We rent board-repair equipment to electronics workshops by the week. Units travel by van and are used hard by people with half a day's training. We now need an automatic BGA rework station with seven motor axes: a bench machine that takes ball-grid packages off circuit boards and solders new ones on.

1. We will buy 200 a year, at a factory cost of no more than EUR 8,000 each.
2. With every movement at its end, the machine stays within 1350 mm wide, 1400 mm deep and 1150 mm high. It weighs no more than 200 kg.
3. It holds boards up to 600 x 440 mm and 5 kg, clamped without tools. Any site in an area of 220 x 220 mm is reached automatically in one clamping.
4. It handles packages up to 45 mm square and 0.1 kg. It places them within 0.05 mm and touches them with no more than 0.15 N.
5. It warms at least 450 x 300 mm of the board, so that the board does not warp while one package melts.
6. Supply is 380 V three-phase, 8400 W at most.
7. When the stop button is pressed or power fails, the heat goes off and nothing heavy sinks onto the board.
8. One technician can swap all the control electrics from the back, without lifting the machine.
9. It carries our 15-inch monitor (2.5 kg, VESA 75 mount) and our touch panel (226.5 x 163 mm, cut-out 215 x 152 mm). It has sockets for five miniature type K probes.
10. The maker is a sheet-metal and machining shop. Special tooling may cost EUR 3,000 in all, and its tumbler takes only hand-sized parts.

The designer's answer:

### What has to move

Seven motors cover seven motions: board sideways, tool in depth, tool height, package rotation, camera across, camera in and out, and lower heat up and down. No other slide may need a motor.

Estimated moving masses are 40 kg for the table, about 30 kg for the arm with all it takes along, and 6 kg for the head. The servo drive's torque limit is to hold the nozzle's press on a board to 150 N.

### Board or tool: who travels

| Motion | Chosen | Alternative | Why it loses |
|---|---|---|---|
| Depth, 250 mm | Arm slides on a fixed column | Table moves this way too | It would come 170 mm forward, its front edge from 184 to 14 mm behind the machine's front, over the touch panel |
| Sideways, 300 mm | Table slides on the bed | Column slides | Its slide would carry 150 N x 0.48 m = 72 N m, and the beam would need openings 300 mm longer for the column and the lower heater |
| Lower heater in depth | Dragged by a link from the arm | Own motor | An eighth axis, and two nozzles that can drift apart |
| Frame | Ground plate and bent sheet | Casting | Its pattern would compete for the EUR 3,000 |

The fixture's rear posts pass either side of the lower heater, which sets the sideways travel: 440 between posts - 30 post width - 102 over the heater's ears = 308 mm. I use 300. The last gaps are only 3 and 5 mm, so over the last 25 mm at each end the table creeps at 5 mm/s while the joystick is held.

The table's rails hang under it and run in four blocks on the bed. The table's middle never passes beyond the blocks.

### Thrust against need

Needs are mass x 1 m/s², plus weight where the axis is upright, before wiper drag.

| Axis | Drive | Needs | Gives at speed |
|---|---|---|---|
| Table | 2 N m stepper, 16 x 5 ball screw | 45 N with a board | 500 N |
| Arm | 1.2 N m stepper, 12 x 5 ball screw | 30 N | 450 N |
| Head | 200 W servo, belt, 12 x 4 ball screw | 65 N | 850 N |
| Package rotation | 0.06 N m stepper, 3:1 belt | bearing drag, to be measured | 0.12 N m |
| Camera across | stepper, 8 x 2 lead screw | 7 N | 150 N |
| Camera in and out | stepper, 8 x 8 lead screw | 4 N | 80 N |
| Lower heater | stepper, 8 x 2 lead screw | 65 N | 220 N |

Six steppers and one servo keep the cost down. Only the head can fall by its weight onto the board, so only it gets a servo with a brake.

With 150 N at the nozzle, 253 mm ahead of the arm's front blocks, the rear pair 90 mm behind them takes 150 x 253 / 90 = 420 N and the front pair 570 N. That is 285 N for each front block, and all 30 kg hung at the nozzle would make 560 N, against a static rating of 5.6 kN.

A ball screw's far bearing slides in its plate. The table's screw grows 392 x 11.7e-6 x 20 K = 0.09 mm, which would otherwise load the bearings.

Without current the ball screws of table and arm can run back, so both are pinned for the van. One 10 mm ball-lock pin goes down through table plate and bed, to the right of the preheater. The other goes up from behind, through the column's rail deck and the arm's tail. At 1 g the table pushes with 40 x 9.81 = 392 N at 36 mm from the bed's middle, which bends its pin with 392 x 36 / 98 = 144 N/mm², against 235 even for plain steel. The pins, with grips of 50 and 40 mm, are loose, so only their holes are drawn. The touch panel asks for them before the first move. The camera's steep 8 x 8 screw can run back too; a lock for it isn't in the model yet.

The machine is lifted by two fork bars, 10 mm thick and welded across under the floor, as forks under the floor itself would press on the drawer. The forks go in from the front, 540 mm wide over both and up to 90 mm high. Even if one bar bore all 178 kg, each fork would press with 873 N at 178 mm from the bearer's web: 873 x 178 / 960 = 162 N/mm², against 235 for the steel.

### Touching a package with a few grams

The pickup tube floats on a hollow spline. Its parts weigh about 62 g, or 0.61 N. A spring of 0.037 N/mm, compressed 15 mm, carries 0.55 N. The package feels 0.06 N at first touch and 0.09 N after 1 mm of float.

The cup holds 63 mm² x 0.06 N/mm² = 3.8 N against a 1 N package. It stands 7 mm out of the nozzle for placing. A solenoid then draws it up 11 mm, so that the nozzle can close round the package.

A beam-splitter prism shows board and package in one picture. It looks down through a 32 mm square opening and up through one of 34 mm, so larger packages are viewed corner by corner by moving the camera. A bush 54 mm above the cup's lip guides the tube with 0.02 mm of play each way.

### Heat from three places

- **Preheater:** eight 550 W emitters lie under a 504 x 347 mm window. They ride on the table, so the board keeps the same warm field wherever the site is, apart from the lower heater's shadow. The hot reflector's screws sit in slots that allow 3 mm of growth.
- **Upper air:** 1600 W. The nozzle is 50.4 mm square inside and held by magnets, so it comes off by hand.
- **Lower air:** 1600 W. At the top of its lift the nozzle stays 2 mm under the board bars.

### Holding the board

Two bars slide on a 16 mm rod in front and a small rail behind, and thumb screws lock them. They open to about 715 mm for a 1.6 mm board. If half of the 50 N load stands at the middle of the rod's 868 mm span, it sags 25 x 868³ / (48 x 206,000 x 3217) = 0.5 mm. The rear rail, on posts 440 mm apart, sags 25 x 440³ / (48 x 206,000 x 206) = 1.0 mm. The 2 mm gap allows both, but not a 150 N press of the nozzle as well: half of that bends the rear rail by another 3.1 mm. Before release it needs a stiffer rail or a lower torque limit.

Warmed by 100 K, a 600 mm board grows 600 x 15e-6 x 100 = 0.9 mm and can bow between locked bars, so one bar must be made to yield.

### Pieces and how the shop makes them

| Pieces | Material | Process and its demand |
|---|---|---|
| Bed 10 mm, table plate 6 mm | mild steel S235 | Laser-cut from ground plate, drilled in jigs; no face milling |
| Floor, bearers, fork bars, brackets | mild steel S235 | Laser, bend, weld; inner bend radius equals thickness |
| Most covers | steel DC01 | Laser, bend; large blanks are brushed, as they don't fit the tumbler |
| Column, arm, Z plates, holders, camera box | aluminium 6061-T6 | Mostly milled from plate; cross holes in jigs |
| Board bars | aluminium 6063-T6 | Extruded; the one special die, for 178 m a year |
| Heater barrel, collar, diffuser; lower nozzle | stainless 303 | Turned; milled |
| Air tube, ears, upper nozzle walls | stainless 304 | Sawn, milled or bent, then welded |
| Upper nozzle's disc | stainless 430 | Laser-cut; magnetic |
| Guide rods | hardened shaft steel | Cut, ends turned |

Bought: motors, screws, rails, bearings, heater cores, emitters, glass, optics, controls and switchgear.

### Leads that move, electrics that come out

The preheater draws 4400 / 230 = 19.1 A through 4 mm² cores, in an energy chain lying on its side on the deck. Conduits feed arm and head. Heater leads bypass the 24 V plug blocks.

The controller with its drives, relays and power units stands on a drawer. Behind a service lid are 24 keyed sockets, one of them for the vacuum hose. Four screws free the drawer, and its earth strap comes off last. The lower heater's loom hangs across the way and must be held aside; a hook for it is still to be drawn.

### Order of building

1. Weld the chassis; hang the table drive under the bed; bolt the bed down.
2. Fit hood and console, then the column with its lift, and slide the beam over it.
3. Fit the table; run it end to end before tightening its rear blocks through holes in the plate.
4. Add preheater and lower heater, then the fixture.
5. Slide on the arm with its camera; screw on the head, built aside.
6. Fit monitor and lamp; push in the wired drawer.

### Check against the brief

| Need | Verdict |
|---|---|
| Cost | Not costed. Served by steppers, sheet and plate, and a single die; a priced parts list is due before release |
| Tooling EUR 3,000 | Not costed: one extrusion die, and the drilling jigs; both need quotes |
| Size | Met: 1188 wide, 1258 deep, about 1025 high, over all travels |
| Mass | My sum by assemblies is 178 kg. Under 200, to be weighed. For the van there are two locking pins and two fork bars |
| Boards, clamping | Met for size and clamping by hand: 715 mm opening, 445 mm bars, thumb screws. Still open are a bar that yields to a warm board, and a stiffer rear rail or a lower torque limit |
| Automatic area | Met: 250 x 246 mm, as the arm's end switches trip 2 mm early |
| Package size and mass | Met: 50.4 mm nozzle, 3.8 N hold |
| Placement 0.05 mm | To be tested; steppers count steps without feedback. First the errors of screws, prism, bush and the head's 192 mm travel have to be added up |
| Touch 0.15 N | To be tested: 0.09 N after 1 mm of float, but 0.15 N after 2.5 mm, so the head comes down at 5 mm/s over the last 10 mm, where even 0.1 s to stop adds only 0.5 mm and leaves 0.11 N; friction and hose come on top. A spring 10% weak adds 0.05 N there, which makes 0.16 N and misses, so shims to set it must be added |
| Warm area | Missed while the table stands still: the window is 504 x 347 mm, but the lower heater shades a strip up to 102 mm wide, which leaves 402 mm. While the board warms, the table therefore shuttles 110 mm toward its farther end, where it has at least 125 mm at full speed, so that no spot is shaded at both ends of the stroke; how far the strip cools during melting is to be tested. As the table stands still then, the miss stays open: the lower heater must shade no more than 504 - 450 = 54 mm, or the buyer must say whether a shaded strip will do |
| 8400 W | Met with everything on at once: heaters 4400 + 1600 + 1600 = 7600 W, power units 400 W, servo 200 W and about 110 W of losses in these two make 8310 W at 230 V a phase. A 380 V supply gives 219 V, so the heaters take 7600 x (219 / 230)² = 6890 W, and all together 7600 W. With emitters of 625 W the ratings alone would make 8800 W. Whether the heat melts a large package is to be tested |
| Stop, power failure | Contactor drops, brake closes; holding to be tested. The brake acts through the belt, so what catches the head if that breaks has to be worked out. A package on the cup can fall when vacuum is lost, so the vacuum valve lets air in only under current, and a non-return valve in the pump's inlet keeps air from coming back. How long they hold is to be tested |
| Electrics swap | Met for all that stands on the drawer; missed for touch panel, joysticks and switches, which come out of the console |
| Monitor, panel, probes | Met: VESA 75 plate, 215 x 152 mm cut-out, five type K sockets; the monitor bends its 30 x 3 mm post with only 25 N x 113 mm / 1565 mm³ = 2 N/mm² |

The main weakness is reach. On a 600 x 440 mm board, even shifted and turned round, about 60 mm at each end and 90 mm along front and back stay out of reach. Slides have only wipers against dirt.

The program for warming can follow the model's release, but before the first rental. Whether half a day's training is enough must then be tried with users. May touch panel, joysticks and switches be swapped at the console? If not, a way to take them out at the back has to be worked out, which the model below doesn't have.

design.py (build123d, millimetres) builds the pieces and their assembly, and ends with product, the parts list, where each made piece names the folder of its shop programs. Its other words: bodies: what moves as one, the first standing still; joins: how the copies of a body hold; joints: a tree, each at 0 in the pose drawn; stops: copies that meet at the end of a range; loops: pins that close a linkage; couples: gears, screws, belts and cables; followers: pushed along until they touch; springs: their two ends; cables: drawn only; order: each copy with the way it comes from, and how far; show: about six seconds of the product at work; along: threaded on before the wire is fixed; carries: the load of its use; yearly: how many are made in a year; spec: the ratings, loads, sizes and flows of such a product; drives: what moves each axis; tools: tool points with their payload; tolerances: datums, sizes and fits that matter, by piece. Part 1 of 7:

FILE: design.py
"""Automatic BGA rework station with seven motor axes. x runs right from the middle of the base, y back from its front, z up from the bench."""

import math
from collections import defaultdict
from contextlib import contextmanager
from functools import cache
from itertools import product as grid
from typing import NamedTuple

from build123d import *


X, Y, Z = Vector(1, 0, 0), Vector(0, 1, 0), Vector(0, 0, 1)
AXES = {"X": X, "Y": Y, "Z": Z}
ADD, CUT = Mode.ADD, Mode.SUBTRACT
BOTH = (-1, 1)
LEAD_IN, PRESS, THIN_RING_FIT = 0.5, 0.03, 0.01
DOWEL_PLAY, DOWEL_SHIFT = 0.02, 1  # a dowel's room across its slot, and along it each way

# ---------------------------------------------------------------- sizes

TABLE_RANGE, ARM_RANGE, HEAD_RANGE = (-95, 205), (-80, 170), (-192, 0)
SCAN_RANGE, REACH_RANGE, LIFT_RANGE, FLOAT = (-30, 30), (-25, 200), (-16, 9), 11
TOOL_Y = 352  # pickup, both nozzles and the prism share this upright axis
BUFFER, TRIP = 3, 2  # rubber pads at the ends of the slides; how far before them a switch trips

# Base
HALF, DEPTH, CORNER_R, SKIN_T = 400, 822, 60, 2
SKIRT_Z, SKIRT_KINK_Y, DECK_Z = 104, 225, 270
CONSOLE_Y, CONSOLE_SLOPE, CONSOLE_T, CONSOLE_R = 183, 21.5, 1.5, 62
CONSOLE_L = round(CONSOLE_Y / math.cos(math.radians(CONSOLE_SLOPE)), 1)
CONSOLE = Plane((0, CONSOLE_Y, DECK_Z), X, Z.rotate(Axis.X, CONSOLE_SLOPE))
PANEL = CONSOLE.offset(CONSOLE_T)
TOUCH_V, TOUCH_SIZE, TOUCH_CUT = -89, (226.5, 163), (215, 152)
HOOK_U, HOOK_V, HOOK_DEPTH = 112, (-45, 45), 18
SELECTOR, STOP = (-310, -44), (310, -44)
JOYSTICKS, JOYSTICK_BOLTS = [(-210, -67), (210, -67)], 35
DIALS = [(x, -121) for x in (-260, -160)]
BUTTONS = [(x, -121) for x in (150, 190, 240, 280)]
FEET, LEG_Z, LEG_D = list(grid((-338, 338), (208, 755))), 53, 32
FORK_BAR_Y, FORK_BAR_T, FORK_BAR_Z = (226, 727), 10, 96  # a stacker's forks lift the machine by these bars
TABLE_PIN, ARM_PIN, PIN_BORE, PIN_ROOM = (275, 470), (-44, 842), 11, 14  # 10 mm ball-lock pins hold table and arm in the van; they are loose and not drawn
FLOOR_Z, FLOOR_T = 126, 3
FLOOR_TOP = FLOOR_Z + FLOOR_T
DRAWER_HALF, DRAWER_Y, DRAWER_LAP, DRAWER_TOP = 304, 215, 24, FLOOR_TOP + FLOOR_T  # the electrics slide out at the back
HATCH_TOP, REAR_PANEL_HALF, REAR_PANEL_Z, REAR_PANEL_Y = 250, 326, (140, 262), DEPTH + FLOOR_T
SERVICE_X, SERVICE_Z, SERVICE_LAP = (-130, 190), (152, 240), 12  # the opening for fuses and plugs
BEARER_X, BEARER_Y, BEARER_T = (306, 370), (186, 780), 4
BED_Y, BED_Z, BED_TOP = (232, 816), 254, 264
MAINS_GLAND, BREAKER, CASE_FAN = (-165, 170), (-240, 195), (250, 195)  # on the drawer's rear panel
LOOM_WINDOWS = [(-250, 750), (250, 750)]
CHAIN_Y, CHAIN_R, CHAIN_D, CHAIN_ENDS, CHAIN_BEND_X = 425, 75, 18, (45, -85), 140  # the table's energy chain lies on its side on the deck
CHAIN_LANES, CHAIN_Z = (CHAIN_Y - CHAIN_R, CHAIN_Y + CHAIN_R), DECK_Z + 2 + CHAIN_D / 2
TABLE_LOOM_D, LOWER_LOOM_D, TABLE_CLIPS = 14, 10, (-145, -328)

# Electrics on their plate: piece, length, width, height, quarter turns, places
# What stands in front of the table's screw is low enough to pass under it.
CASES = [
    ("Large stepper driver", 118, 76, 34, 0, [(-70, 410), (80, 410)]),
    ("Small stepper driver", 86, 21, 55, 1, [(x, 655) for x in (-262, -232, -202, -172)]),
    ("Servo drive", 160, 130, 45, 0, [(70, 295)]),
    ("Vacuum pump", 80, 45, 52, 0, [(224, 262)]),
    ("Vacuum valve", 50, 20, 30, 0, [(224, 340)]),
    ("Vacuum filter", 60, 20, 20, 0, [(224, 390)]),
    ("Power unit 24 V", 215, 115, 30, 0, [(-155, 290)]),
    ("Power unit 12 V", 99, 82, 30, 0, [(-212, 410)]),
]
DIN_Y, DIN_L = (540, 765), 540
DIN_UNITS = [("PLC", 150, 90, 75, -192, 0), ("Temperature module", 55, 90, 75, -86, 0), ("Safety relay", 45, 90, 75, -33, 0), ("Terminal row", 100, 50, 45, 45, 0), ("Contactor", 56, 80, 75, 126, 0), ("Fuse row", 45, 50, 45, -107, 1)]
# Every lead of the machine plugs in behind the service lid: place, pitch, rows, and what each socket takes
SOCKETS = {
    "Mains sockets": (-28, 24, 1, ["servo", "upper heater", "preheater", "lower heater"]),
    "Signal sockets": (111, 15.5, 2, ["lift motor", "lift switches", "arm motors", "encoder", "arm control", "camera", "vacuum", "upper probe", "monitor", "preheater probe",
                                     "table control", "cut-out", "lower control", "lower probe", "table switches", "probes", "X motor", "lamp", "console", "stop"]),
}
SOCKET_W, SOCKET_H = 50, 40
SINK, RELAY_X = (175, 655), (-50, 0, 50)
IO_BOARD, IO_SIZE, IO_HOLES, IO_RISE = (-45, 655), (190, 100), [*grid((-90, 90), (-45, 45)), (0, -37), (-13, 34)], 10

# Table drive
X_RAIL_Y, X_RAIL_L, X_BLOCK_X = (286, 568), 700, (-181, 119)
X_SCREW_Y, X_SCREW_Z, X_HOLDER = 427, 222, (-130, -90)
X_IDLER, X_BEARING, X_MOTOR = (-262, -250), (130, 142), (187, 197)
X_SLOT = (X_HOLDER[0] + TABLE_RANGE[0] - BUFFER, X_HOLDER[1] + TABLE_RANGE[1] + BUFFER)

# Table, preheater, cooling fan
TABLE_X, TABLE_HALF, TABLE_Y, TABLE_T = -86, 398, (184, 660), 1.5
TABLE_Z, TABLE_PLATE_TOP, TABLE_SKIRT_Z = 292, 298, 272
TABLE_TOP = TABLE_PLATE_TOP + TABLE_T
FRONT_LUGS, LUG_L, LUG_Z = (-240, 240), 25, 275
HEATER_X, HEATER_Y, HEATER_Z, HEATER_TOP = -51, 418, 304.5, 355
HEATER_HALF, WINDOW_HALF, WINDOW_Y = (304, 200), (252, 173.5), 423.5
LID_T, GLASS, GLASS_Y, GLASS_T, FELT_T, INSULATION_T = 1, (551, 368), 420, 4, 1.5, 8
TRAY_FLOOR, REFLECTOR_Z = HEATER_Z + TABLE_T, HEATER_Z + 10
WIRE_BAY_X, CUT_OUT, ZONE_PROBE = -338, (-200, 331), (WINDOW_Y, 340)  # the cut-out sits on the reflector's front wall
EMITTER_Y, EMITTER_Z, REFLECTOR_HALF = [WINDOW_Y + 42 * (k - 3.5) for k in range(8)], 332, 256
REFLECTOR_Y, GROWTH, SPRING_WASHER_T = (WINDOW_Y - 178, WINDOW_Y + 178), 3, 0.6  # the hot reflector grows 2 mm in length; its screws' slots leave it 3
ROCKERS, ROCKER_Z = (243, 597), 329
DUCT_X, DUCT_Y, DUCT_TOP = (-399, -358), (221, 618), 355.5
FAN_X, FAN_Y, FAN_TOP, FAN_Z = (-461, -401), (222, 635), 403, 373
FAN_HALF = 172.5
FAN_BOLTS = [(s * FAN_HALF, -10) for s in (-1, 0, 1)] + [(s * u, 18) for s, u in grid(BOTH, (18, FAN_HALF))]  # from the fan's middle
TABLE_LOOM, TRAY_LEADS, FAN_LEAD = (-379, 495), (507, 328), (480, 328)

# Board fixture
PROFILE, PROFILE_HALF, BRACKET_T, BRACKET_REACH = 30, 389, 9, 434
PROFILE_Y, PROFILE_Z = TABLE_Y[0] + PROFILE / 2, TABLE_TOP + PROFILE / 2
ROD_D, BUSH_D, ROD_Y, ROD_Z, ROD_SEAT, ROD_PLAY = 16, 28, 199, 400, 6, 0.6
SLIDER_X, SLIDER_L, SLIDER_HALF, SLIDER_Z = {-1: -140, 1: 153}, 73, 18, (382, 425)  # inner faces, left and right
BAR_W, BAR_LIP, BAR_Z, BAR_SEAT_Z, BOARD_Z, BAR_END_Y = 38, 11, (416, 427), 418, 421, 626
KNOB_AT, KNOB_Z, SHOE_AT, SHOE_T = 58, 436, 22, 3
CLIP_HOLES = [228 + 58 * k for k in range(7)]  # M3 along each bar, for board clips and supports
REAR_RAIL_Y, REAR_RAIL_Z, REAR_RAIL_L, POST_X = 641, 417, 820, (-276, 164)

# Beam, column, monitor, lamp
BEAM_Y, BEAM_TOP, BEAM_T = 687, 448, 2
BEAM_LINE = [(669, DECK_Z), (669, 296), (BEAM_Y, 338), (BEAM_Y, BEAM_TOP), (DEPTH - BEAM_T, BEAM_TOP)]
CHEEK_X, CHEEK_LIP, CHEEK_Y, COLUMN_Y, COLUMN_TOP = (97, 117), 127, (693, 820), (495, 895), 628
FOOT_TOP, RAIL_DECK_Z, BRIDGE_Y = 276, (605, 614), (825, 860)
POST, POST_D, POST_Z = (-378, 785), 30, (400, 700)
MONITOR, MONITOR_SIZE, MONITOR_Y, VESA = (-338, 667), (335, 272), (650, 695), 75
LAMP, LAMP_BOLTS = (366, 726), 52
LAMP_NECK, LAMP_FACE = Vector(264, 456, 685), Vector(218, 448, 634)
PROBES, PROBE_Y = [186 + 21 * k for k in range(5)], 712
ARM_GLAND, LOWER_GLAND = (-150, 400), (150, 330)
CONDUITS = {20: 21, 32: 28}  # gland's thread: conduit

# Lower heater and its lift
LOWER_Z, LOWER_RODS, TUBE_D = 390, 40, 32
LOWER_HALF, LOWER_NOZZLE_Z = 44, (375, 405)
FLANGE_Y = TOOL_Y + LOWER_HALF + 2
FRONT_YOKE, REAR_YOKE = (500, 510), (947, 970)
SHIELD_Y, SHIELD_PINS = 684, [(-24, 403), (24, 403)]
LIFT_Y, LIFT_RODS, LIFT_BLOCK_Y, LIFT_BLOCK_Z = 736, 76, (701, 771), (344, 414)
REAR_SHIELD_Y, LOWER_CORE_D, CORE_COLLAR_D, CORE_FLAT = LIFT_BLOCK_Y[1] + 55, 23.5, 25.4, 10.5
LINK_X, LINK_Y, LINK_PIN_Z, LIFT_LEADS, LOWER_LEAD_Y = -45, 958, 453, (0, 795), 928
LOOM_CLIP, LOWER_TERMINAL, EARTH_CLAMP_Y = (24, REAR_YOKE[0] - LOWER_LOOM_D / 2 - 1, 373), (14, 958, LOWER_Z + 22), 936

# Arm and its drive
ARM_HALF, ARM_Y, ARM_Z, ARM_PLATE_TOP, ARM_TOP, COVER_T = 127, (426, 762), 630, 640, 714, 1.5
Y_RAIL_X, Y_RAIL_Y, Y_RAIL_L, Y_BLOCK_Y = 95, 695, 390, (605, 695)
Y_SCREW_X, Y_SCREW_Z, Y_POST, TAIL_HALF, TAIL_TOP = -15, 672, (828, 852), 40, 702
Y_IDLER, Y_BEARING, Y_MOTOR = (633, 643), (940, 952), (996, 1004)
Y_SLOT = (Y_POST[0] - ARM_RANGE[1] - BUFFER, Y_POST[1] - ARM_RANGE[0] + BUFFER)

# Z column
Z_HALF, Z_PLATE_Y, Z_PLATE_TOP, GUSSET_T = 75, (426, 438), 946, 12
Z_HOOD_LINE = [(Z_PLATE_Y[0], 948), (469, 948), (481, 937), (481, 799), (500, 781), (571, 781), (748, ARM_TOP + 1.5)]
Z_RAIL_X, Z_RAIL_Z, Z_RAIL_L, Z_BLOCK_Z = 45, 811, 270, 912
Z_SCREW_Y, SERVO_Y, Z_DRIVE, SERVO_Z, Z_IDLER, Z_HOLDER, Z_PULLEY_Z = 459, 534, (676, 688), 680, (930, 940), (890, 914), 643
Z_SLOT = (Z_HOLDER[0] + HEAD_RANGE[0] - BUFFER, Z_HOLDER[1] + BUFFER)
NECK_X, NECK_W, GUSSET_REAR = 8, 9, 570
Z_GLAND, HEAD_GLAND = (-47, 454), (0, 384)

# Head
HEAD_Y, HEAD_Z, HEAD_HALF, HEAD_FRONT_HALF, HEAD_FACET, HEAD_R, HEAD_T = (298, 421), (672, 946), 65, 52, 8, 43, 1.2
HEAD_INNER, HEAD_ROOF_Y = HEAD_HALF - HEAD_T, 413
GRILLE_Y, GRILLE_TOP, GRILLE_T, GRILLE_EYE = (306, 386), 818, 14, (346, 781)
HEAD_PLATE_Y, HEAD_PLATE_Z, HEATER_SHELF, SPINDLE_SHELF = (400, 410), (680, 940), (756, 766), (850, 872)
BARREL_D, BARREL_BORE, COLLAR_D, COLLAR_Z, SPIGOT_D = 80, 68, 94, (646, 658), 72
SPIGOT_L, SPIGOT_RELIEF = 7, 0.3  # the collar seats on the barrel's shoulder, and stays clear of the spigot's end
NOZZLE_LINE, NOZZLE_T, NOZZLE_DISC = [(30, 646.25), (26, 626), (26, 615)], 0.8, 88
TURN_MOTOR_X, SLEEVE_Z, SEAT_FLOOR, FLAG_R, FLAG_T, FLAG_HUB = -38, (846, 892), 2, 24, 2, 8
CUP_Z, CUP_L, FITTING_L, UNION_L = 608, 7, 20, 18  # the cup stands 7 out of the nozzle, and 4 inside it when drawn up
SOLENOID, SOLENOID_D, SOLENOID_L, SOLENOID_GAP = (35, TOOL_Y), 20, 45, 0.5
CONTACT_POST, CONTACT_RISE, DIFFUSER_D, DIFFUSER_T = (-18, TOOL_Y - FLAG_R - 6), 15, 66, 3
ARM_JUNCTION, HEAD_JUNCTION_Z, JUNCTION_H, JUNCTION_PITCH, JUNCTION_BOLTS = (-94, 650), 925, 12, 9, 46
UPPER_TERMINAL, TERMINAL_H = (25, HEAD_PLATE_Y[0], 800), 12
BLOWER, LASER, MAGNET_R, HEATER_LEAD, HEAD_LOOM = (10, 328), (44, 313), 41, (16, 376), (42, 376)

# Camera and its slides
CAMERA_HALF, CAMERA_Y, CAMERA_Z, CAMERA_WALL, CAMERA_FRONT_T = 58, (318, 620), (484, 570), 8, 4
CAMERA_INNER, LID_Z = CAMERA_HALF - CAMERA_WALL, 562
OPTIC_Z, PRISM, MIRROR_T, SEAT_Z, SEAT_T = 531, 36, 2, (501, 551), 6
CRADLE_HALF, CRADLE_Z, ADJUSTERS = 36, (509, OPTIC_Z + PRISM / 2), [(28, -14), (28, 14), (-28, 0)]
TRAY_X, TRAY_Y = (-24, 58), 235
SHROUD_HALF, SHROUD_Y, SHROUD_Z, SLIDE_Z = 65, (484, 825), 478, (595, 603)
LIGHT_SIZE, LIGHT_HOLES, MIRROR_Y = (96, 56), list(grid((-43, 43), (-22, 22))), TOOL_Y - PRISM / 2 - MIRROR_T
SPACER_X, SPACER_Y, SCAN_RAIL_Y, SCAN_RAIL_L = 28, (470, 645), (500, 630), 150
SCAN_Y, SCAN_Z, SCAN_MOTOR = 603, 664, (62, 70)
SCAN_SLOT = 6 + SCAN_RANGE[1] + BUFFER
REACH_X, REACH_Z, REACH_BLOCK_Y, REACH_RAIL, REACH_NUT = 44, 582.5, (540, 592), (655, 330), (604, 616)


class Rail(NamedTuple):
    """A catalogue profile rail and its block."""
    width: float
    height: float
    pitch: float
    bolt: float
    seat: float
    total: float
    block_w: float
    block_l: float
    gap: float
    across: float
    along: float


RAILS = {
    "MGN9C": Rail(9, 6.5, 20, 3, 3, 10, 20, 28.9, 2, 15, 10),
    "MGN12H": Rail(12, 8, 25, 3, 3.5, 13, 27, 45.4, 3, 20, 20),
    "MGN15C": Rail(15, 10, 40, 3, 5.5, 16, 32, 42, 4, 25, 20),
    "MGN15H": Rail(15, 10, 40, 3, 5.5, 16, 32, 58.8, 4, 25, 25),
    "EGW20CA": Rail(20, 15.5, 60, 6, 0, 28, 59, 69, 6, 49, 32),
}
STEPPERS = {28: (23, 22, 2.5, 5), 42: (31, 22, 3, 5), 57: (47.1, 38.1, 5, 8)}  # NEMA 11, 17, 23: bolt square, pilot, bolt, shaft
SUPPORTS = {12: (36, 17, 44, 10, 31.1, 4), 8: (28, 14, 35, 9, 24.8, 3)}  # FK12, FK08: pilot, its length, flange, its thickness, bolt square, bolt
BALL_NUTS = {16: (28, 42, 48, 40, 10, 26.8, 5), 12: (22, 35, 42, 30, 8, 22.6, 4)}  # SFU16, SFU12: body, length, flange, flats, its thickness, bolt square, bolt
BEARINGS = {"626": (6, 10.2, 19, 6), "6000": (10, 15.1, 26, 8), "6802": (15, 17.9, 24, 5)}  # bore, inner ring, outside, width
CIRCLIPS = {6: (5.7, 0.8, 0.7, 1.3), 10: (9.6, 1.1, 1, 1.8)}  # DIN 471, by shaft: groove, its width, the ring's thickness, its breadth
IDLER_PLAY, IDLER_BAND = 0.02, [-0.013, 0.008]  # a G7 bore, in which the far bearing of a ball screw slides as the screw grows
SERVO_BOLTS, LEAD_NUT_BOLTS = 49.5, 11.3  # squares on circles of 70 and 16
KEY, KEY_L, KEY_DEPTH, KEY_Z = 2, 10, 1.2, 19  # DIN 6885 key in the 6 mm end of the Z screw
PITCH = {2.5: 0.45, 3: 0.5, 4: 0.7, 5: 0.8, 6: 1, 8: 1.25, 16: 2}
CLEARANCE = {2.5: 2.9, 3: 3.4, 4: 4.5, 5: 5.5, 6: 6.6, 8: 9}
CAP_HEAD = {2.5: 4.5, 3: 5.5, 4: 7, 5: 8.5, 6: 10, 8: 13}
BUTTON_HEAD = {3: 5.7, 4: 7.6, 5: 9.5, 6: 10.5}
COUNTERBORE = {2.5: 5, 3: 6, 4: 8, 5: 9.5, 6: 11, 8: 14}
CLINCH = {3: (4.2, 6.3, 1.5), 4: (5.4, 7.9, 2), 5: (6.4, 8.7, 2), 6: (8.7, 11, 4)}  # self-clinching nuts: hole, body, its height

# ---------------------------------------------------------------- screws


class Screws(NamedTuple):
    """A set of like screws: where their heads bear, the way the heads look, and how deep they are sunk."""
    kind: str
    d: float
    length: float
    way: Vector
    at: list
    sink: float = 0

    @property
    def name(self):
        if self.kind == "ISO2338":
            return f"Dowel {self.d}x{self.length}"
        return f"{dict(ISO4762='Cap', ISO7380='Button', ISO10642='Countersunk', ISO4026='Set')[self.kind]} screw M{self.d}x{self.length}"


def screws(kind):
    return lambda d, length, way, at, sink=0: Screws(kind, d, length, way, [Vector(p) for p in at], sink)


cap, button, sunk, grub, dowel = map(screws, ("ISO4762", "ISO7380", "ISO10642", "ISO4026", "ISO2338"))


def square(u, v, across, along=None):
    return [(u + i * across / 2, v + j * (along or across) / 2) for i, j in grid(BOTH, BOTH)]


def point(axis, u, v, w):
    """u and v lie across the axis, w along it."""
    return Vector({"X": (w, u, v), "Y": (u, w, v), "Z": (u, v, w)}[axis])


def on(axis, w, spots):
    return [point(axis, u, v, w) for u, v in spots]


def on_panel(spots):
    return [PANEL.from_local_coords(p) for p in spots]


def sides(make):
    """The left and the right one of a pair."""
    return {s: make(s) for s in BOTH}


def rail_holes(kind, length):
    pitch = RAILS[kind].pitch
    count = int((length - 10) // pitch) + 1
    return [pitch * (k - (count - 1) / 2) for k in range(count)]


def rail_screws(kind, length, seat, way, along, every, screw):
    holes = rail_holes(kind, length)
    return cap(3, screw, way, [Vector(seat) + along * h + way * RAILS[kind].seat for h in holes[(len(holes) - 1) % every // 2::every]])


def case_screws(length, turns, places):
    ear = (Y if turns else X) * (length / 2 + 6)
    return cap(3, 6, Z, [Vector(x, y, DRAWER_TOP + 2) + ear * s for x, y in places for s in BOTH])


def studs(way, at):
    """The M3 studs of standoffs and bumpers, as screws."""
    return cap(3, 6, way, at)


def nuts_for(screw_set, grip):
    """Where clinch nuts sit: on the far face of the sheet, a grip behind the heads."""
    return screw_set._replace(at=[p - screw_set.way * grip for p in screw_set.at])


# Base
S_CASES = {name: case_screws(length, turns, places) for name, length, _, _, turns, places in CASES}
S_DRAWER = button(4, 10, Y, on("Y", REAR_PANEL_Y, grid((10 - REAR_PANEL_HALF, REAR_PANEL_HALF - 10), (160, 240))))
S_SERVICE = button(3, 6, Y, on("Y", REAR_PANEL_Y + COVER_T, grid((SERVICE_X[0] - SERVICE_LAP / 2, SERVICE_X[1] + SERVICE_LAP / 2), SERVICE_Z)))
S_DIN = button(4, 6, Z, on("Z", DRAWER_TOP + 1, grid((-262, -10, 262), DIN_Y)))
EARTH_STUDS = {"drawer": (265, 722, DRAWER_TOP), "frame": (335, 800, FLOOR_TOP), "hood": (310, 760, DECK_Z), "table": (TABLE_LOOM[0], 550, TABLE_TOP), "preheater": (WIRE_BAY_X, 530, TRAY_FLOOR),
               "lower": (32, 958, LOWER_Z + 22), "arm": (-112, 725, ARM_PLATE_TOP), "head": (-38, 382, HEATER_SHELF[1])}
S_EARTH = {stud: cap(5, dict(drawer=8, frame=8, hood=6, preheater=6).get(stud, 10), Z, [Vector(p) + Z * 2]) for stud, p in EARTH_STUDS.items()}
S_SINK = case_screws(150, 0, [SINK])
S_RELAYS = cap(4, 10, Z, [(SINK[0] + x, SINK[1] + s * 24, DRAWER_TOP + 44) for x, s in grid(RELAY_X, BOTH)])
IO_POSTS = [(IO_BOARD[0] + u, IO_BOARD[1] + v) for u, v in IO_HOLES]
S_IO = button(3, 6, Z, on("Z", DRAWER_TOP + IO_RISE + 1.6, IO_POSTS))
S_BREAKER = button(4, 8, Y, [(BREAKER[0] + s * 44, REAR_PANEL_Y, BREAKER[1]) for s in BOTH])
S_CASE_FAN = button(4, 14, Y, on("Y", REAR_PANEL_Y, square(*CASE_FAN, 71.5)))
S_BED = button(6, 20, Z, on("Z", BED_TOP, grid((-338, 338), (253, 483, 713))))
S_HOOD = sides(lambda s: button(4, 8, X * s, on("X", s * HALF, grid((718, 808), (196, 252)))))
S_DECK = button(4, 16, Z, on("Z", DECK_Z, grid((-250, 190), (300, 560))))
S_CONSOLE = button(3, 6, PANEL.z_dir, on_panel([(s * u, v) for s in BOTH for u, v in ((390, -13), (200, -13), (374, -171), (200, -186))]))
S_HOOKS = cap(4, 20, -PANEL.z_dir, on_panel([(s * HOOK_U, TOUCH_V + v, -CONSOLE_T - 20) for s, v in grid(BOTH, HOOK_V)]))
S_JOYSTICKS = button(3, 8, PANEL.z_dir, on_panel([p for j in JOYSTICKS for p in square(*j, JOYSTICK_BOLTS)]))

# Table drive
S_X_PLATES = {k: button(5, 20, Z, [(sum(x) / 2, X_SCREW_Y + s * w, BED_TOP) for s in BOTH]) for k, x, w in (("idler", X_IDLER, 22), ("bearing", X_BEARING, 24), ("motor", X_MOTOR, 12))}
S_X_SUPPORT = cap(4, 16, X, on("X", X_BEARING[1] + 6, square(X_SCREW_Y, X_SCREW_Z, SUPPORTS[12][4])))
S_X_MOTOR = cap(5, 14, X, on("X", X_MOTOR[1] + 5, square(X_SCREW_Y, X_SCREW_Z, STEPPERS[57][0])))
S_X_NUT = cap(5, 20, -X, on("X", X_HOLDER[0] - 10, square(X_SCREW_Y, X_SCREW_Z, BALL_NUTS[16][5])))
S_X_BLOCKS = cap(5, 16, Z, on("Z", BED_TOP + 9, [p for x, y in grid(X_BLOCK_X, X_RAIL_Y) for p in square(x, y, 32, 49)]))
S_X_RAILS = sunk(6, 14, Z, [(TABLE_X + h, y, TABLE_PLATE_TOP) for y in X_RAIL_Y for h in rail_holes("EGW20CA", X_RAIL_L) if abs(h) // 60 % 2])
S_X_HOLDER = button(5, 16, Z, on("Z", TABLE_PLATE_TOP, square(sum(X_HOLDER) / 2, X_SCREW_Y, 24, 32)))
D_X_BLOCKS = dowel(6, 12, Z, [(x, X_RAIL_Y[0] - RAILS["EGW20CA"].block_w / 2 - 3, BED_TOP + 3.5) for x in X_BLOCK_X])  # the front blocks are pushed against them
S_CHAIN = [button(3, 6, way, [(x, y + s * 16, z) for s in BOTH]) for way, x, y, z in zip((Z, -Z), CHAIN_ENDS, CHAIN_LANES, (DECK_Z + 2, TABLE_Z - 2))]
S_TABLE_CLIPS = button(3, 6, -Z, [(x, CHAIN_LANES[1] - TABLE_LOOM_D / 2 - 7, TABLE_Z - 1) for x in TABLE_CLIPS])

# Table
S_FRONT_LUGS = sunk(4, 12, Z, [(TABLE_X + x, TABLE_Y[0] + 18, TABLE_PLATE_TOP) for x in FRONT_LUGS])
S_SIDE_LUGS = button(4, 14, Z, [(TABLE_X + s * (TABLE_HALF - 18), y, TABLE_TOP) for s, y in grid(BOTH, X_RAIL_Y)])
S_SKIRT_FRONT = button(4, 8, -Y, [(TABLE_X + x, TABLE_Y[0], 281) for x in FRONT_LUGS])
S_SKIRT = sides(lambda s: button(4, 8, X * s, [(TABLE_X + s * TABLE_HALF, y, 281) for y in X_RAIL_Y]))
S_TRAY = button(5, 14, Z, on("Z", TRAY_FLOOR, square(HEATER_X, HEATER_Y, 570, 160)))
REFLECTOR_POSTS = square(HEATER_X, WINDOW_Y, 440, 252)
S_REFLECTOR = button(3, 6, Z, on("Z", REFLECTOR_Z + LID_T + SPRING_WASHER_T, REFLECTOR_POSTS))
S_CUT_OUT = button(3, 6, -Y, [(CUT_OUT[0] + s * 16, REFLECTOR_Y[0] - 1, CUT_OUT[1]) for s in BOTH])
LID_POSTS = [(HEATER_X + u, y) for u in (-272, 0, 272) for y in (232, 608)] + square(HEATER_X, WINDOW_Y, 560, 260)
S_LID = button(3, 6, Z, on("Z", HEATER_TOP, LID_POSTS))
DUCT_POSTS = [(sum(DUCT_X) / 2, y) for y in (330, 590)]
S_DUCT = button(3, 6, Z, on("Z", DUCT_TOP, DUCT_POSTS))
S_FAN_FRAME = button(4, 8, Z, on("Z", TABLE_TOP + TABLE_T, [(-432, y) for y in (236, 621)]))
S_FAN = button(3, 8, X, on("X", FAN_X[1], [(sum(FAN_Y) / 2 + u, FAN_Z + v) for u, v in FAN_BOLTS]))
S_FAN_HOOD = button(3, 6, -X, on("X", FAN_X[0], [(y, 310) for y in (250, 428, 607)]))

# Fixture
S_PROFILE = cap(4, 30, Z, [(TABLE_X + x, PROFILE_Y, TABLE_TOP + 21) for x in (-340, -110, 110, 340)])
S_BRACKET = sides(lambda s: sunk(6, 20, X * s, [(TABLE_X + s * TABLE_HALF, PROFILE_Y, PROFILE_Z)]))
S_BRACKET_PINS = sides(lambda s: cap(3, 12, X * s, [(TABLE_X + s * (TABLE_HALF - 3), PROFILE_Y + j * 11, PROFILE_Z - 11) for j in BOTH], 3))
S_POSTS = cap(4, 14, Z, [(x + s * 24, 636, TABLE_TOP + 8) for x, s in grid(POST_X, BOTH)])
S_REAR_RAIL = cap(3, 10, Z, [(x + s * 10, REAR_RAIL_Y, REAR_RAIL_Z + 3) for x, s in grid(POST_X, BOTH)])
S_BAR = sides(lambda s: cap(3, 12, Z, [(SLIDER_X[s] + s * 28, ROD_Y + j * 13.5, BAR_Z[1] - 3) for j in BOTH], 3))
S_SHOE = sides(lambda s: button(3, 8, Z, [(SLIDER_X[s] + s * SHOE_AT, y, BAR_Z[1] + SHOE_T) for y in (600, 618)]))
S_KNOB = grub(3, 4, -X, [(-7, 0, 3)])  # in a thumb knob's hub
S_SHOE_BLOCK = sides(lambda s: button(3, 6, Z, on("Z", BAR_Z[1] + SHOE_T, square(SLIDER_X[s] + s * SHOE_AT, REAR_RAIL_Y, 10, 15))))

# Column, beam, monitor
S_FOOT = cap(8, 20, Z, on("Z", FOOT_TOP, grid((-135, 135), (710, 800))))
D_FOOT = dowel(8, 20, Z, [(s * 135, 755, FOOT_TOP) for s in BOTH])
D_CHEEK = sides(lambda s: dowel(6, 24, -Z, [(s * sum(CHEEK_X) / 2, y, BED_TOP) for y in (733, 779)]))
S_CHEEK = sides(lambda s: cap(6, 20, -Z, [(s * sum(CHEEK_X) / 2, y, BED_TOP + 6.5) for y in (710, 756, 802)], 6.5))
S_RAIL_DECK = sides(lambda s: cap(4, 12, Z, [(s * 104, y, RAIL_DECK_Z[1] - 4.5) for y in (520, 635, 755, 875)], 4.5))
S_CHEEK_SIDE = sides(lambda s: button(3, 10, X * s, [(s * CHEEK_X[1], y, sum(RAIL_DECK_Z) / 2) for y in (549, 833)]))
S_Y_RAIL = sides(lambda s: rail_screws("MGN15C", Y_RAIL_L, (s * Y_RAIL_X, Y_RAIL_Y, RAIL_DECK_Z[1]), Z, Y, 3, 12))
S_BEAM_CHEEKS = button(4, 10, Y, on("Y", DEPTH, grid((-107, 107), (300, 430))))
S_BEAM_BACK = button(4, 8, Y, on("Y", DEPTH, [(x, BEAM_TOP - 12) for x in (-335, -190, 190, 370)]))
S_SOCKET = button(5, 12, -X, [(-HALF, 806, z) for z in (394, 415)])
S_POST = grub(6, 8, X, [(POST[0] + POST_D / 2 + 8, POST[1], POST_Z[0] + 22)])
S_VESA = cap(4, 10, Y, on("Y", MONITOR_Y[1] + 5, square(*MONITOR, VESA)))
S_MONITOR_ARM = sunk(5, 16, -Y, [(MONITOR[0] + s * 14, MONITOR_Y[1], MONITOR[1]) for s in BOTH])
S_POST_CLAMP = grub(6, 8, Y, [(POST[0], POST[1] + POST_D / 2 + 8, MONITOR[1])])
S_LAMP = cap(4, 14, Z, on("Z", BEAM_TOP + 8, square(*LAMP, LAMP_BOLTS)))

# Lift and lower heater
LIFT_ROD_TOP = LIFT_BLOCK_Z[1] + LIFT_RANGE[1]
S_LIFT_RODS = cap(6, 16, -Z, [(s * LIFT_RODS, LIFT_Y, BED_TOP + 6.5) for s in BOTH], 6.5)
S_LIFT_STOPS = button(6, 12, Z, [(s * LIFT_RODS, LIFT_Y, LIFT_ROD_TOP + 3) for s in BOTH])
S_LIFT_MOTOR = cap(3, 16, Z, on("Z", FOOT_TOP, square(0, LIFT_Y, STEPPERS[42][0])))
S_LIFT_NUT = cap(3, 10, -Z, on("Z", LIFT_BLOCK_Z[0] - 3.5, square(0, LIFT_Y, LEAD_NUT_BOLTS)))
S_SHIELD = button(3, 6, -Y, on("Y", SHIELD_Y, SHIELD_PINS))
S_REAR_SHIELD = button(3, 6, Y, on("Y", REAR_SHIELD_Y + BEAM_T, SHIELD_PINS))
S_FRONT_YOKE = sides(lambda s: cap(6, 16, -Y, [(s * LOWER_RODS, FRONT_YOKE[0] + 5, LOWER_Z)], 5))
S_REAR_YOKE = cap(6, 25, Y, [(s * LOWER_RODS, REAR_YOKE[1] - 7, LOWER_Z) for s in BOTH], 7)
S_TUBE = grub(4, 6, -Z, [(0, sum(REAR_YOKE) / 2, LOWER_Z - TUBE_D / 2 - 6)])
S_LOOM_CLIP = button(3, 6, -Y, [(LOOM_CLIP[0] + LOWER_LOOM_D / 2 + 7, REAR_YOKE[0] - 1, LOOM_CLIP[2])])
S_LOWER_TERMINAL = cap(3, 10, Z, [Vector(LOWER_TERMINAL) + Z * 5])
S_LOWER_BLOWER = cap(3, 10, Y, [(s * 22, REAR_YOKE[1] + 3, LOWER_Z) for s in BOTH])
S_LOWER_NOZZLE = sides(lambda s: button(3, 6, X * s, [(s * (LOWER_HALF + 2), TOOL_Y + LOWER_HALF - 8, LOWER_Z + j * 9) for j in BOTH]))
S_MESH = button(3, 6, Z, on("Z", LOWER_NOZZLE_Z[1] - 3, square(0, TOOL_Y - 2, 71, 67)))

# Arm
S_Y_BLOCKS = cap(3, 10, Z, on("Z", ARM_PLATE_TOP - 3.5, [p for s, y in grid(BOTH, Y_BLOCK_Y) for p in square(s * Y_RAIL_X, y, 25, 20)]), 3.5)
S_Y_PLATES = {k: cap(4, 12, -Z, [(Y_SCREW_X + s * w, sum(y) / 2, ARM_Z + 4.5) for s in BOTH], 4.5) for k, y, w in (("idler", Y_IDLER, 18), ("bearing", Y_BEARING, 25), ("motor", Y_MOTOR, 15))}
S_Y_SUPPORT = cap(3, 14, Y, on("Y", Y_BEARING[1] + 5, square(Y_SCREW_X, Y_SCREW_Z, SUPPORTS[8][4])))
S_Y_MOTOR = cap(5, 12, Y, on("Y", Y_MOTOR[1] + 5, square(Y_SCREW_X, Y_SCREW_Z, STEPPERS[57][0])))
S_Y_NUT = cap(4, 16, -Y, on("Y", Y_POST[0] - 8, square(Y_SCREW_X, Y_SCREW_Z, BALL_NUTS[12][5])))
S_Y_POST = cap(5, 14, -Z, [(Y_SCREW_X + s * 9, sum(Y_POST) / 2, RAIL_DECK_Z[0] + 5.2) for s in BOTH], 5.2)
S_LINK = cap(4, 14, Z, [(LINK_X, y, ARM_PLATE_TOP - 4.5) for y in (976, 988)], 4.5)  # beside the Y screw, open from above
S_ARM_COVER = sides(lambda s: button(3, 8, X * s, [(s * ARM_HALF, y, ARM_Z + 5) for y in (466, 614, 750)]))
S_TAIL_COVER = sides(lambda s: button(3, 8, X * s, [(Y_SCREW_X + s * (TAIL_HALF + COVER_T), y, ARM_Z + 5) for y in (800, 962)]))
S_ARM_JUNCTION = cap(3, 10, Z, [(ARM_JUNCTION[0] + s * JUNCTION_BOLTS / 2, ARM_JUNCTION[1], ARM_PLATE_TOP + 4) for s in BOTH])

# Z column
GUSSET_X = Z_HALF - GUSSET_T / 2
S_Z_FEET = cap(5, 16, -Z, on("Z", ARM_Z + 5.5, [(-30, 432), (30, 432), *grid((-GUSSET_X, GUSSET_X), (460, 545))]), 5.5)
D_GUSSET = sides(lambda s: dowel(5, 20, -Z, [(s * GUSSET_X, 520, ARM_Z)]))
S_GUSSETS = button(5, 20, -Y, on("Y", Z_PLATE_Y[0], grid((-GUSSET_X, GUSSET_X), (658, 700))))
S_Z_DRIVE = sides(lambda s: cap(4, 16, X * s, [(s * (Z_HALF - 4.5), y, sum(Z_DRIVE) / 2) for y in (480, 555)], 4.5))
S_Z_IDLER = cap(4, 16, -Y, [(s * 20, Z_PLATE_Y[0] + 4.5, sum(Z_IDLER) / 2) for s in BOTH], 4.5)
S_Z_SUPPORT = cap(3, 14, -Z, on("Z", Z_DRIVE[0] - 5, square(0, Z_SCREW_Y, SUPPORTS[8][4])))
S_SERVO = cap(4, 10, Z, on("Z", SERVO_Z + 6, square(0, SERVO_Y, SERVO_BOLTS)))
S_Z_NUT = cap(4, 16, Z, on("Z", Z_HOLDER[1] + 8, square(0, Z_SCREW_Y, BALL_NUTS[12][5])))
S_Z_RAIL = sides(lambda s: rail_screws("MGN15H", Z_RAIL_L, (s * Z_RAIL_X, Z_PLATE_Y[0], Z_RAIL_Z), -Y, Z, 2, 12))
S_BELT_GUARD = button(3, 6, Y, [(s * 42, GUSSET_REAR + COVER_T, sum(Z_DRIVE) / 2) for s in BOTH])
S_Z_HOOD = sides(lambda s: button(3, 8, X * s, [(s * (Z_HALF + COVER_T), 432, z) for z in (747, 898)]))

# Head
S_Z_BLOCKS = cap(3, 10, -Y, on("Y", HEAD_PLATE_Y[0] + 3.5, [p for s in BOTH for p in square(s * Z_RAIL_X, Z_BLOCK_Z, 25)]), 3.5)
S_Z_HOLDER = cap(4, 16, -Y, [(NECK_X, HEAD_PLATE_Y[0], z) for z in (901, 909.5)])
S_SHELVES = {k: cap(4, 14, Y, [(s * 40, HEAD_PLATE_Y[1] - 4.5, sum(z) / 2) for s in BOTH], 4.5) for k, z in (("heater", HEATER_SHELF), ("spindle", SPINDLE_SHELF))}
D_SHELVES = {k: dowel(4, 16, Y, [(s * 25, HEAD_PLATE_Y[1], sum(z) / 2) for s in BOTH]) for k, z in (("heater", HEATER_SHELF), ("spindle", SPINDLE_SHELF))}
S_BARREL = cap(3, 14, Z, on("Z", HEATER_SHELF[1] - 3.5, square(0, TOOL_Y, 52.4)), 3.5)
S_CORE = cap(3, 14, Z, [(-22, TOOL_Y + s * 16, HEATER_SHELF[1] - 3.5) for s in BOTH], 3.5)
S_UPPER_BLOWER = cap(3, 10, Z, [(BLOWER[0], BLOWER[1] + s * 22, HEATER_SHELF[1] + 3) for s in BOTH])
S_COLLAR = [grub(3, 10, way := -Y.rotate(Axis.Z, a), [Vector(0, TOOL_Y, COLLAR_Z[1] - 3.5) + way * (SPIGOT_D / 2 + 10)]) for a in (0, 90, 180, 270)]
S_LASER = grub(3, 4, X, [(LASER[0] + 8, LASER[1], sum(HEATER_SHELF) / 2)])
S_TURN_MOTOR = cap(2.5, 8, Z, on("Z", SPINDLE_SHELF[1], square(TURN_MOTOR_X, TOOL_Y, STEPPERS[28][0])))
S_FLAG = grub(3, 6, -Y, [(0, TOOL_Y - 9, SLEEVE_Z[1] + (FLAG_T + FLAG_HUB) / 2)])
S_SOLENOID = grub(4, 10, X, [(SOLENOID[0] + SOLENOID_D / 2 + 10, SOLENOID[1], sum(SPINDLE_SHELF) / 2)])
S_UPPER_TERMINAL = cap(3, 10, -Y, [Vector(UPPER_TERMINAL) - Y * 5])
S_HEAD_JUNCTION = cap(3, 10, -Y, [(s * JUNCTION_BOLTS / 2, HEAD_PLATE_Y[0] - 4, HEAD_JUNCTION_Z) for s in BOTH])
S_HEAD_COVER = sides(lambda s: button(3, 8, X * s, [(s * HEAD_HALF, sum(HEAD_PLATE_Y) / 2, z) for z in (711, 910)]))
S_HEAD_FAN = sides(lambda s: button(3, 8, X * s, on("X", s * HEAD_HALF, square(*GRILLE_EYE, 50))))
S_GRILLE = sides(lambda s: button(3, 6, -X * s, on("X", s * HEAD_INNER, [(y, z) for y in (GRILLE_Y[0] + 9, GRILLE_Y[1] - 9) for z in (HEAD_Z[0] + 8, 744)])))

# Camera
S_SCAN_RAIL = cap(3, 8, -Z, on("Z", ARM_Z - RAILS["MGN9C"].seat, grid((-70, -10, 10, 70), SCAN_RAIL_Y)))
S_SCAN_BLOCKS = cap(3, 25, -Z, [(s * SPACER_X + j * 5, y + j * s * 7.5, SLIDE_Z[0] + 3) for s, y, j in grid(BOTH, SCAN_RAIL_Y, BOTH)], 3)
S_SCAN_PLATE = cap(3, 12, -Z, [(sum(SCAN_MOTOR) / 2, SCAN_Y + s * 7, ARM_Z + 3.5) for s in BOTH], 3.5)
S_SCAN_MOTOR = cap(3, 12, -X, on("X", SCAN_MOTOR[0], square(SCAN_Y, SCAN_Z, STEPPERS[42][0])))
S_SCAN_NUT = cap(3, 10, -X, on("X", -9.5, square(SCAN_Y, SCAN_Z, LEAD_NUT_BOLTS)))
S_SCAN_POST = cap(3, 12, -Z, [(0, SCAN_Y + s * 7, SLIDE_Z[0] + 3.5) for s in BOTH], 3.5)
S_REACH_RAIL = rail_screws("MGN12H", REACH_RAIL[1], (0, REACH_RAIL[0], SLIDE_Z[0]), -Z, Y, 3, 10)
S_REACH_PLATE = cap(3, 14, Y, [(x, SHROUD_Y[1] + 8, sum(SLIDE_Z) / 2) for x in (0, 14)])
S_REACH_MOTOR = cap(3, 8, -Y, on("Y", SHROUD_Y[1] + 3.5, square(REACH_X, REACH_Z, STEPPERS[42][0])), 3.5)
S_REACH_NUT = cap(3, 10, -Y, on("Y", REACH_NUT[0] - 3.5, square(REACH_X, REACH_Z, LEAD_NUT_BOLTS)))
S_REACH_LUG = cap(3, 14, -Z, [(REACH_X + u, sum(REACH_NUT) / 2, LID_Z) for u in (-22, -14)])
S_REACH_BLOCKS = cap(3, 20, -Z, on("Z", LID_Z + 3, [p for y in REACH_BLOCK_Y for p in square(0, y, 20)]), 3)
S_SHROUD_BAR = button(3, 12, -Y, [(s * 36, SHROUD_Y[0] - 6, sum(SLIDE_Z) / 2) for s in BOTH])
S_SHROUD = sides(lambda s: button(3, 8, X * s, [(s * SHROUD_HALF, y, sum(SLIDE_Z) / 2) for y in (492, 660, 805)]))
S_SHROUD_FLOOR = sides(lambda s: button(3, 5, X * s, [(s * SHROUD_HALF, y, SHROUD_Z + 10) for y in (620, 690)]))
S_CAMERA_LID = sides(lambda s: cap(3, 10, Z, [(s * 54, y, CAMERA_Z[1] - 3.5) for y in (410, 500, 585)], 3.5))
S_CAMERA_FRONT = button(3, 10, -Y, on("Y", CAMERA_Y[0], [(-54, 530), (54, 530)]))
S_CAMERA_CHIN = button(3, 10, -Y, on("Y", CAMERA_Y[0], [(-8, 489), (43, 489)]))
S_CAMERA_FLOOR = sides(lambda s: sunk(3, 14, X * s, [(s * CAMERA_HALF, 590, 489)]))
S_PRISM_SEAT = sides(lambda s: cap(4, 12, X * s, [(s * (CAMERA_HALF - 3), 340, z) for z in (516, 545)], 3))
S_CAMERA_MOUNT = cap(4, 12, -X, on("X", 3 - CAMERA_HALF, grid((404, 435), (521, 541))), 3)
S_CAMERA = cap(3, 25, -X, on("X", 5 - CAMERA_INNER, [(y, OPTIC_Z) for y in (412, 427)]), 5)
S_LIGHTS = sides(lambda s: button(3, 6, Z * s, [(u, TOOL_Y + v, SEAT_Z[s > 0] + s * 1.6) for u, v in LIGHT_HOLES]))
S_ADJUSTERS = cap(3, 10, -Z, [(u, TOOL_Y + v, SEAT_Z[0] + 3.2) for u, v in ADJUSTERS], 3.2)
S_WINDOW = sunk(3, 8, Z, on("Z", CAMERA_Z[1] + 3, grid((-42, 42), (330, 386))))
S_TRAY_LEDGE = button(3, 10, Y, [(x, CAMERA_Y[0] + CAMERA_FRONT_T, 557) for x in (0, 32)])
S_CHIP_TRAY = sunk(3, 8, Z, [(48, 311, CAMERA_Z[1])])
TRAY_KNOB = (-14, 311)
REACH_STOPS = [(-10.5, y + end + s * (RAILS["MGN12H"].block_l / 2 + 4)) for y, end, s in zip(REACH_BLOCK_Y, REACH_RANGE, BOTH)]

# Clinch nuts, where the sheet is thinner than the screw
N_FLOOR = [nuts_for(S_DRAWER, 2 * FLOOR_T), nuts_for(S_EARTH["frame"], 2 + FLOOR_T)]
N_DRAWER, N_BED = [nuts_for(S_DIN, 1 + FLOOR_T), nuts_for(S_EARTH["drawer"], 2 + FLOOR_T)], nuts_for(S_BED, BED_TOP - BED_Z + BEARER_T)
N_DECK, N_FAN_HOOD = [nuts_for(S_CONSOLE, CONSOLE_T + SKIN_T), nuts_for(S_EARTH["hood"], 2 + SKIN_T), nuts_for(S_CHAIN[0], 2 + SKIN_T)], nuts_for(S_FAN_HOOD, 2 * TABLE_T)
N_TRAY = [studs(Z, on("Z", HEATER_Z, LID_POSTS)), nuts_for(S_EARTH["preheater"], 2 + TABLE_T)]
N_BEAM = [nuts_for(S_LAMP, 8 + BEAM_T), nuts_for(S_BEAM_BACK, 2 * BEAM_T)]
N_SHROUD = sides(lambda s: nuts_for(S_SHROUD_FLOOR[s], 2 * COVER_T))

# Proximity switches: body, the point where the screw goes in, the way off that face, the way that the switch lies
# Those of table and lift look out of their end; the others look sideways, EYE from their screw.
EYE, END_LOOKING = 18, ("table", "lift")
SET_BACK = BUFFER + TRIP + EYE

SENSORS = {
    "table": ("frame", [((x, X_SCREW_Y + 50, BED_Z), -Z, -Y) for x in (X_SLOT[0] + BUFFER + TRIP, X_SLOT[1] - BUFFER - TRIP)]),
    "arm": ("arm", [((Y_SCREW_X + 23, Y_SLOT[0] + SET_BACK, ARM_PLATE_TOP), Z, -Y), ((Y_SCREW_X + 23, Y_SLOT[1] - SET_BACK, ARM_PLATE_TOP), Z, Y)]),
    "head": ("arm", [((22, Z_PLATE_Y[1], Z_SLOT[0] + SET_BACK), Y, -Z), ((22, Z_PLATE_Y[1], Z_SLOT[1] - SET_BACK), Y, Z)]),
    "scan": ("arm", [((s * (SCAN_SLOT - SET_BACK), SCAN_Y - 18, ARM_PLATE_TOP), Z, X * s) for s in BOTH]),
    "reach": ("scan", [((-19, y, SLIDE_Z[0]), -Z, Y * s) for y, s in ((513, -1), (794, 1))]),
    "lift": ("frame", [((s * CHEEK_X[0], LIFT_BLOCK_Y[1] + 23, z), -X * s, -Y) for s, z in ((s, z + end - s * TRIP) for s, z, end in zip(BOTH, LIFT_BLOCK_Z, LIFT_RANGE))]),
    "turn": ("head", [((EYE, TOOL_Y + 30, SPINDLE_SHELF[1]), Z, -X)]),
    "contact": ("head", [((*CONTACT_POST, SPINDLE_SHELF[1] + CONTACT_RISE), Z, X)]),
}
S_SENSORS = {k: [cap(3, 14, way, [Vector(p) + way * 8]) for p, way, _ in spots] for k, (_, spots) in SENSORS.items()}

# ---------------------------------------------------------------- sketches and features


def outline(axis, w, corners):
    """A face across the axis at w, through corners (u, v) or (u, v, radius)."""
    spots, runs = [point(axis, *c[:2], w) for c in corners], []
    for k, (here, corner) in enumerate(zip(spots, corners)):
        r = corner[2] if len(corner) > 2 else 0
        back, ahead = (spots[k - 1] - here).normalized(), (spots[(k + 1) % len(spots)] - here).normalized()
        half = math.radians(back.get_angle(ahead)) / 2
        middle = here + (back + ahead).normalized() * (r / math.sin(half) - r) if r else None
        runs.append((here + back * (r / math.tan(half)), middle, here + ahead * (r / math.tan(half))))
    edges = []
    for (start, middle, end), following in zip(runs, runs[1:] + runs[:1]):
        if middle is not None:
            edges.append(Edge.make_three_point_arc(start, middle, end))
        if (following[0] - end).length > 1e-5:
            edges.append(Edge.make_line(end, following[0]))
    return Face(Wire(edges))


def rect(u0, u1, v0, v1, r=0):
    return [(u0, v0, r), (u1, v0, r), (u1, v1, r), (u0, v1, r)]


def around(u, v, width, height, r=0):
    return rect(u - width / 2, u + width / 2, v - height / 2, v + height / 2, r)


def slot(a, b, width):
    """A round-ended slot between two centres."""
    along = (Vector(b) - Vector(a)).normalized() * (width / 2)
    across = Vector(-along.Y, along.X)
    return [(p.X, p.Y, width / 2) for p in (Vector(a) - along - across, Vector(b) + along - across, Vector(b) + along + across, Vector(a) - along + across)]


def symmetric(half, u=0):
    """An outline from its right half, mirrored about u."""
    return [(u + c[0], *c[1:]) for c in half] + [(u - c[0], *c[1:]) for c in reversed(half)]


def folded(line, t):
    """The section of a bent sheet that lies t thick to the left of the line. Inner radius t, unless a corner names another."""
    spots, near, far = [Vector(c[:2]) for c in line], [], []
    ways = [(b - a).normalized() for a, b in zip(spots, spots[1:])]
    for k, here in enumerate(spots):
        before, after = ways[max(k - 1, 0)], ways[min(k, len(ways) - 1)]
        turn, r = before.cross(after).Z, line[k][2] if len(line[k]) > 2 else t
        other = here + Z.cross(before + after) * (t / (1 + before.dot(after)))
        radii = (0, 0) if abs(turn) < 1e-6 else (r + t, r) if turn > 0 else (r, r + t)
        near.append((here.X, here.Y, radii[0]))
        far.append((other.X, other.Y, radii[1]))
    return near + far[::-1]


def prisms(axis, outlines, a, b, mode=ADD):
    extrude([outline(axis, a, corners) for corners in outlines], amount=abs(b - a), dir=AXES[axis] * math.copysign(1, b - a), mode=mode)


def prism(axis, corners, a, b, mode=ADD):
    prisms(axis, [corners], a, b, mode)


def block(x0, x1, y0, y1, z0, z1, mode=ADD, r=0):
    prism("Z", rect(x0, x1, y0, y1, r), z0, z1, mode)


def rounds(axis, spots, d, a, b, mode=ADD):
    add([Solid.make_cylinder(d / 2, abs(b - a), Plane(p, z_dir=AXES[axis])) for p in on(axis, min(a, b), spots)], mode=mode)


def bores(axis, spots, d, a, b):
    rounds(axis, spots, d, a, b, CUT)


def seats(axis, spots, d, mouth, end):
    """Bores that something fits into, with a lead-in at the mouth."""
    bores(axis, spots, d, mouth, end)
    add([Solid.make_cone(d / 2 + LEAD_IN, d / 2, LEAD_IN, Plane(p, z_dir=AXES[axis] * (end - mouth))) for p in on(axis, mouth, spots)], mode=CUT)


def turned(profile, mode=ADD):
    """A body about Z from corners (radius, z)."""
    revolve(outline("Y", 0, profile), Axis.Z, mode=mode)


def hexagon(flats):
    return [(flats / math.sqrt(3) * math.cos(math.radians(a)), flats / math.sqrt(3) * math.sin(math.radians(a))) for a in range(0, 360, 60)]


def tray(x0, x1, y0, y1, z, side_rim, end_rim, t):
    """A pan with its floor's outside at z and four folded walls; the corners are relieved, and the end walls close them."""
    s, relief = (1 if side_rim > z else -1), 2.5 * t
    prism("Y", folded([(x0, side_rim), (x0, z), (x1, z), (x1, side_rim)][::s], t), y0 + relief, y1 - relief)
    prism("X", folded([(y0, end_rim), (y0, z), (y1, z), (y1, end_rim)][::s], t), x0 + relief, x1 - relief)
    prisms("Z", [rect(x, x + t, y0 + t + 0.5, y1 - t - 0.5) for x in (x0, x1 - t)], z + s * relief, side_rim)
    prisms("Z", [rect(x0, x1, y, y + t) for y in (y0, y1 - t)], z + s * relief, end_rim)


def wall(faces, t, inside):
    """Sheet behind these outer faces, with edges square to it, as a laser leaves them."""
    add([Solid.thicken(f, math.copysign(t, f.normal_at().dot(Vector(inside) - f.center()))) for f in faces])


def flat(sets):
    """Screw sets from any nesting of lists and pairs."""
    for s in sets:
        yield from [s] if isinstance(s, Screws) else flat(s.values() if isinstance(s, dict) else s)


def pass_holes(*sets):
    """Clearance holes, with their counterbores and countersinks."""
    tools = []
    for s in flat(sets):
        for p in s.at:
            tools.append(Solid.make_cylinder(CLEARANCE[s.d] / 2, s.length, Plane(p, z_dir=-s.way)))
            if s.kind == "ISO10642":
                tools.append(Solid.make_cone(1.12 * s.d, s.d / 2, 0.62 * s.d, Plane(p, z_dir=-s.way)))
            if s.sink:
                tools.append(Solid.make_cylinder(COUNTERBORE[s.d] / 2, s.sink, Plane(p, z_dir=s.way)))
    add(tools, mode=CUT)
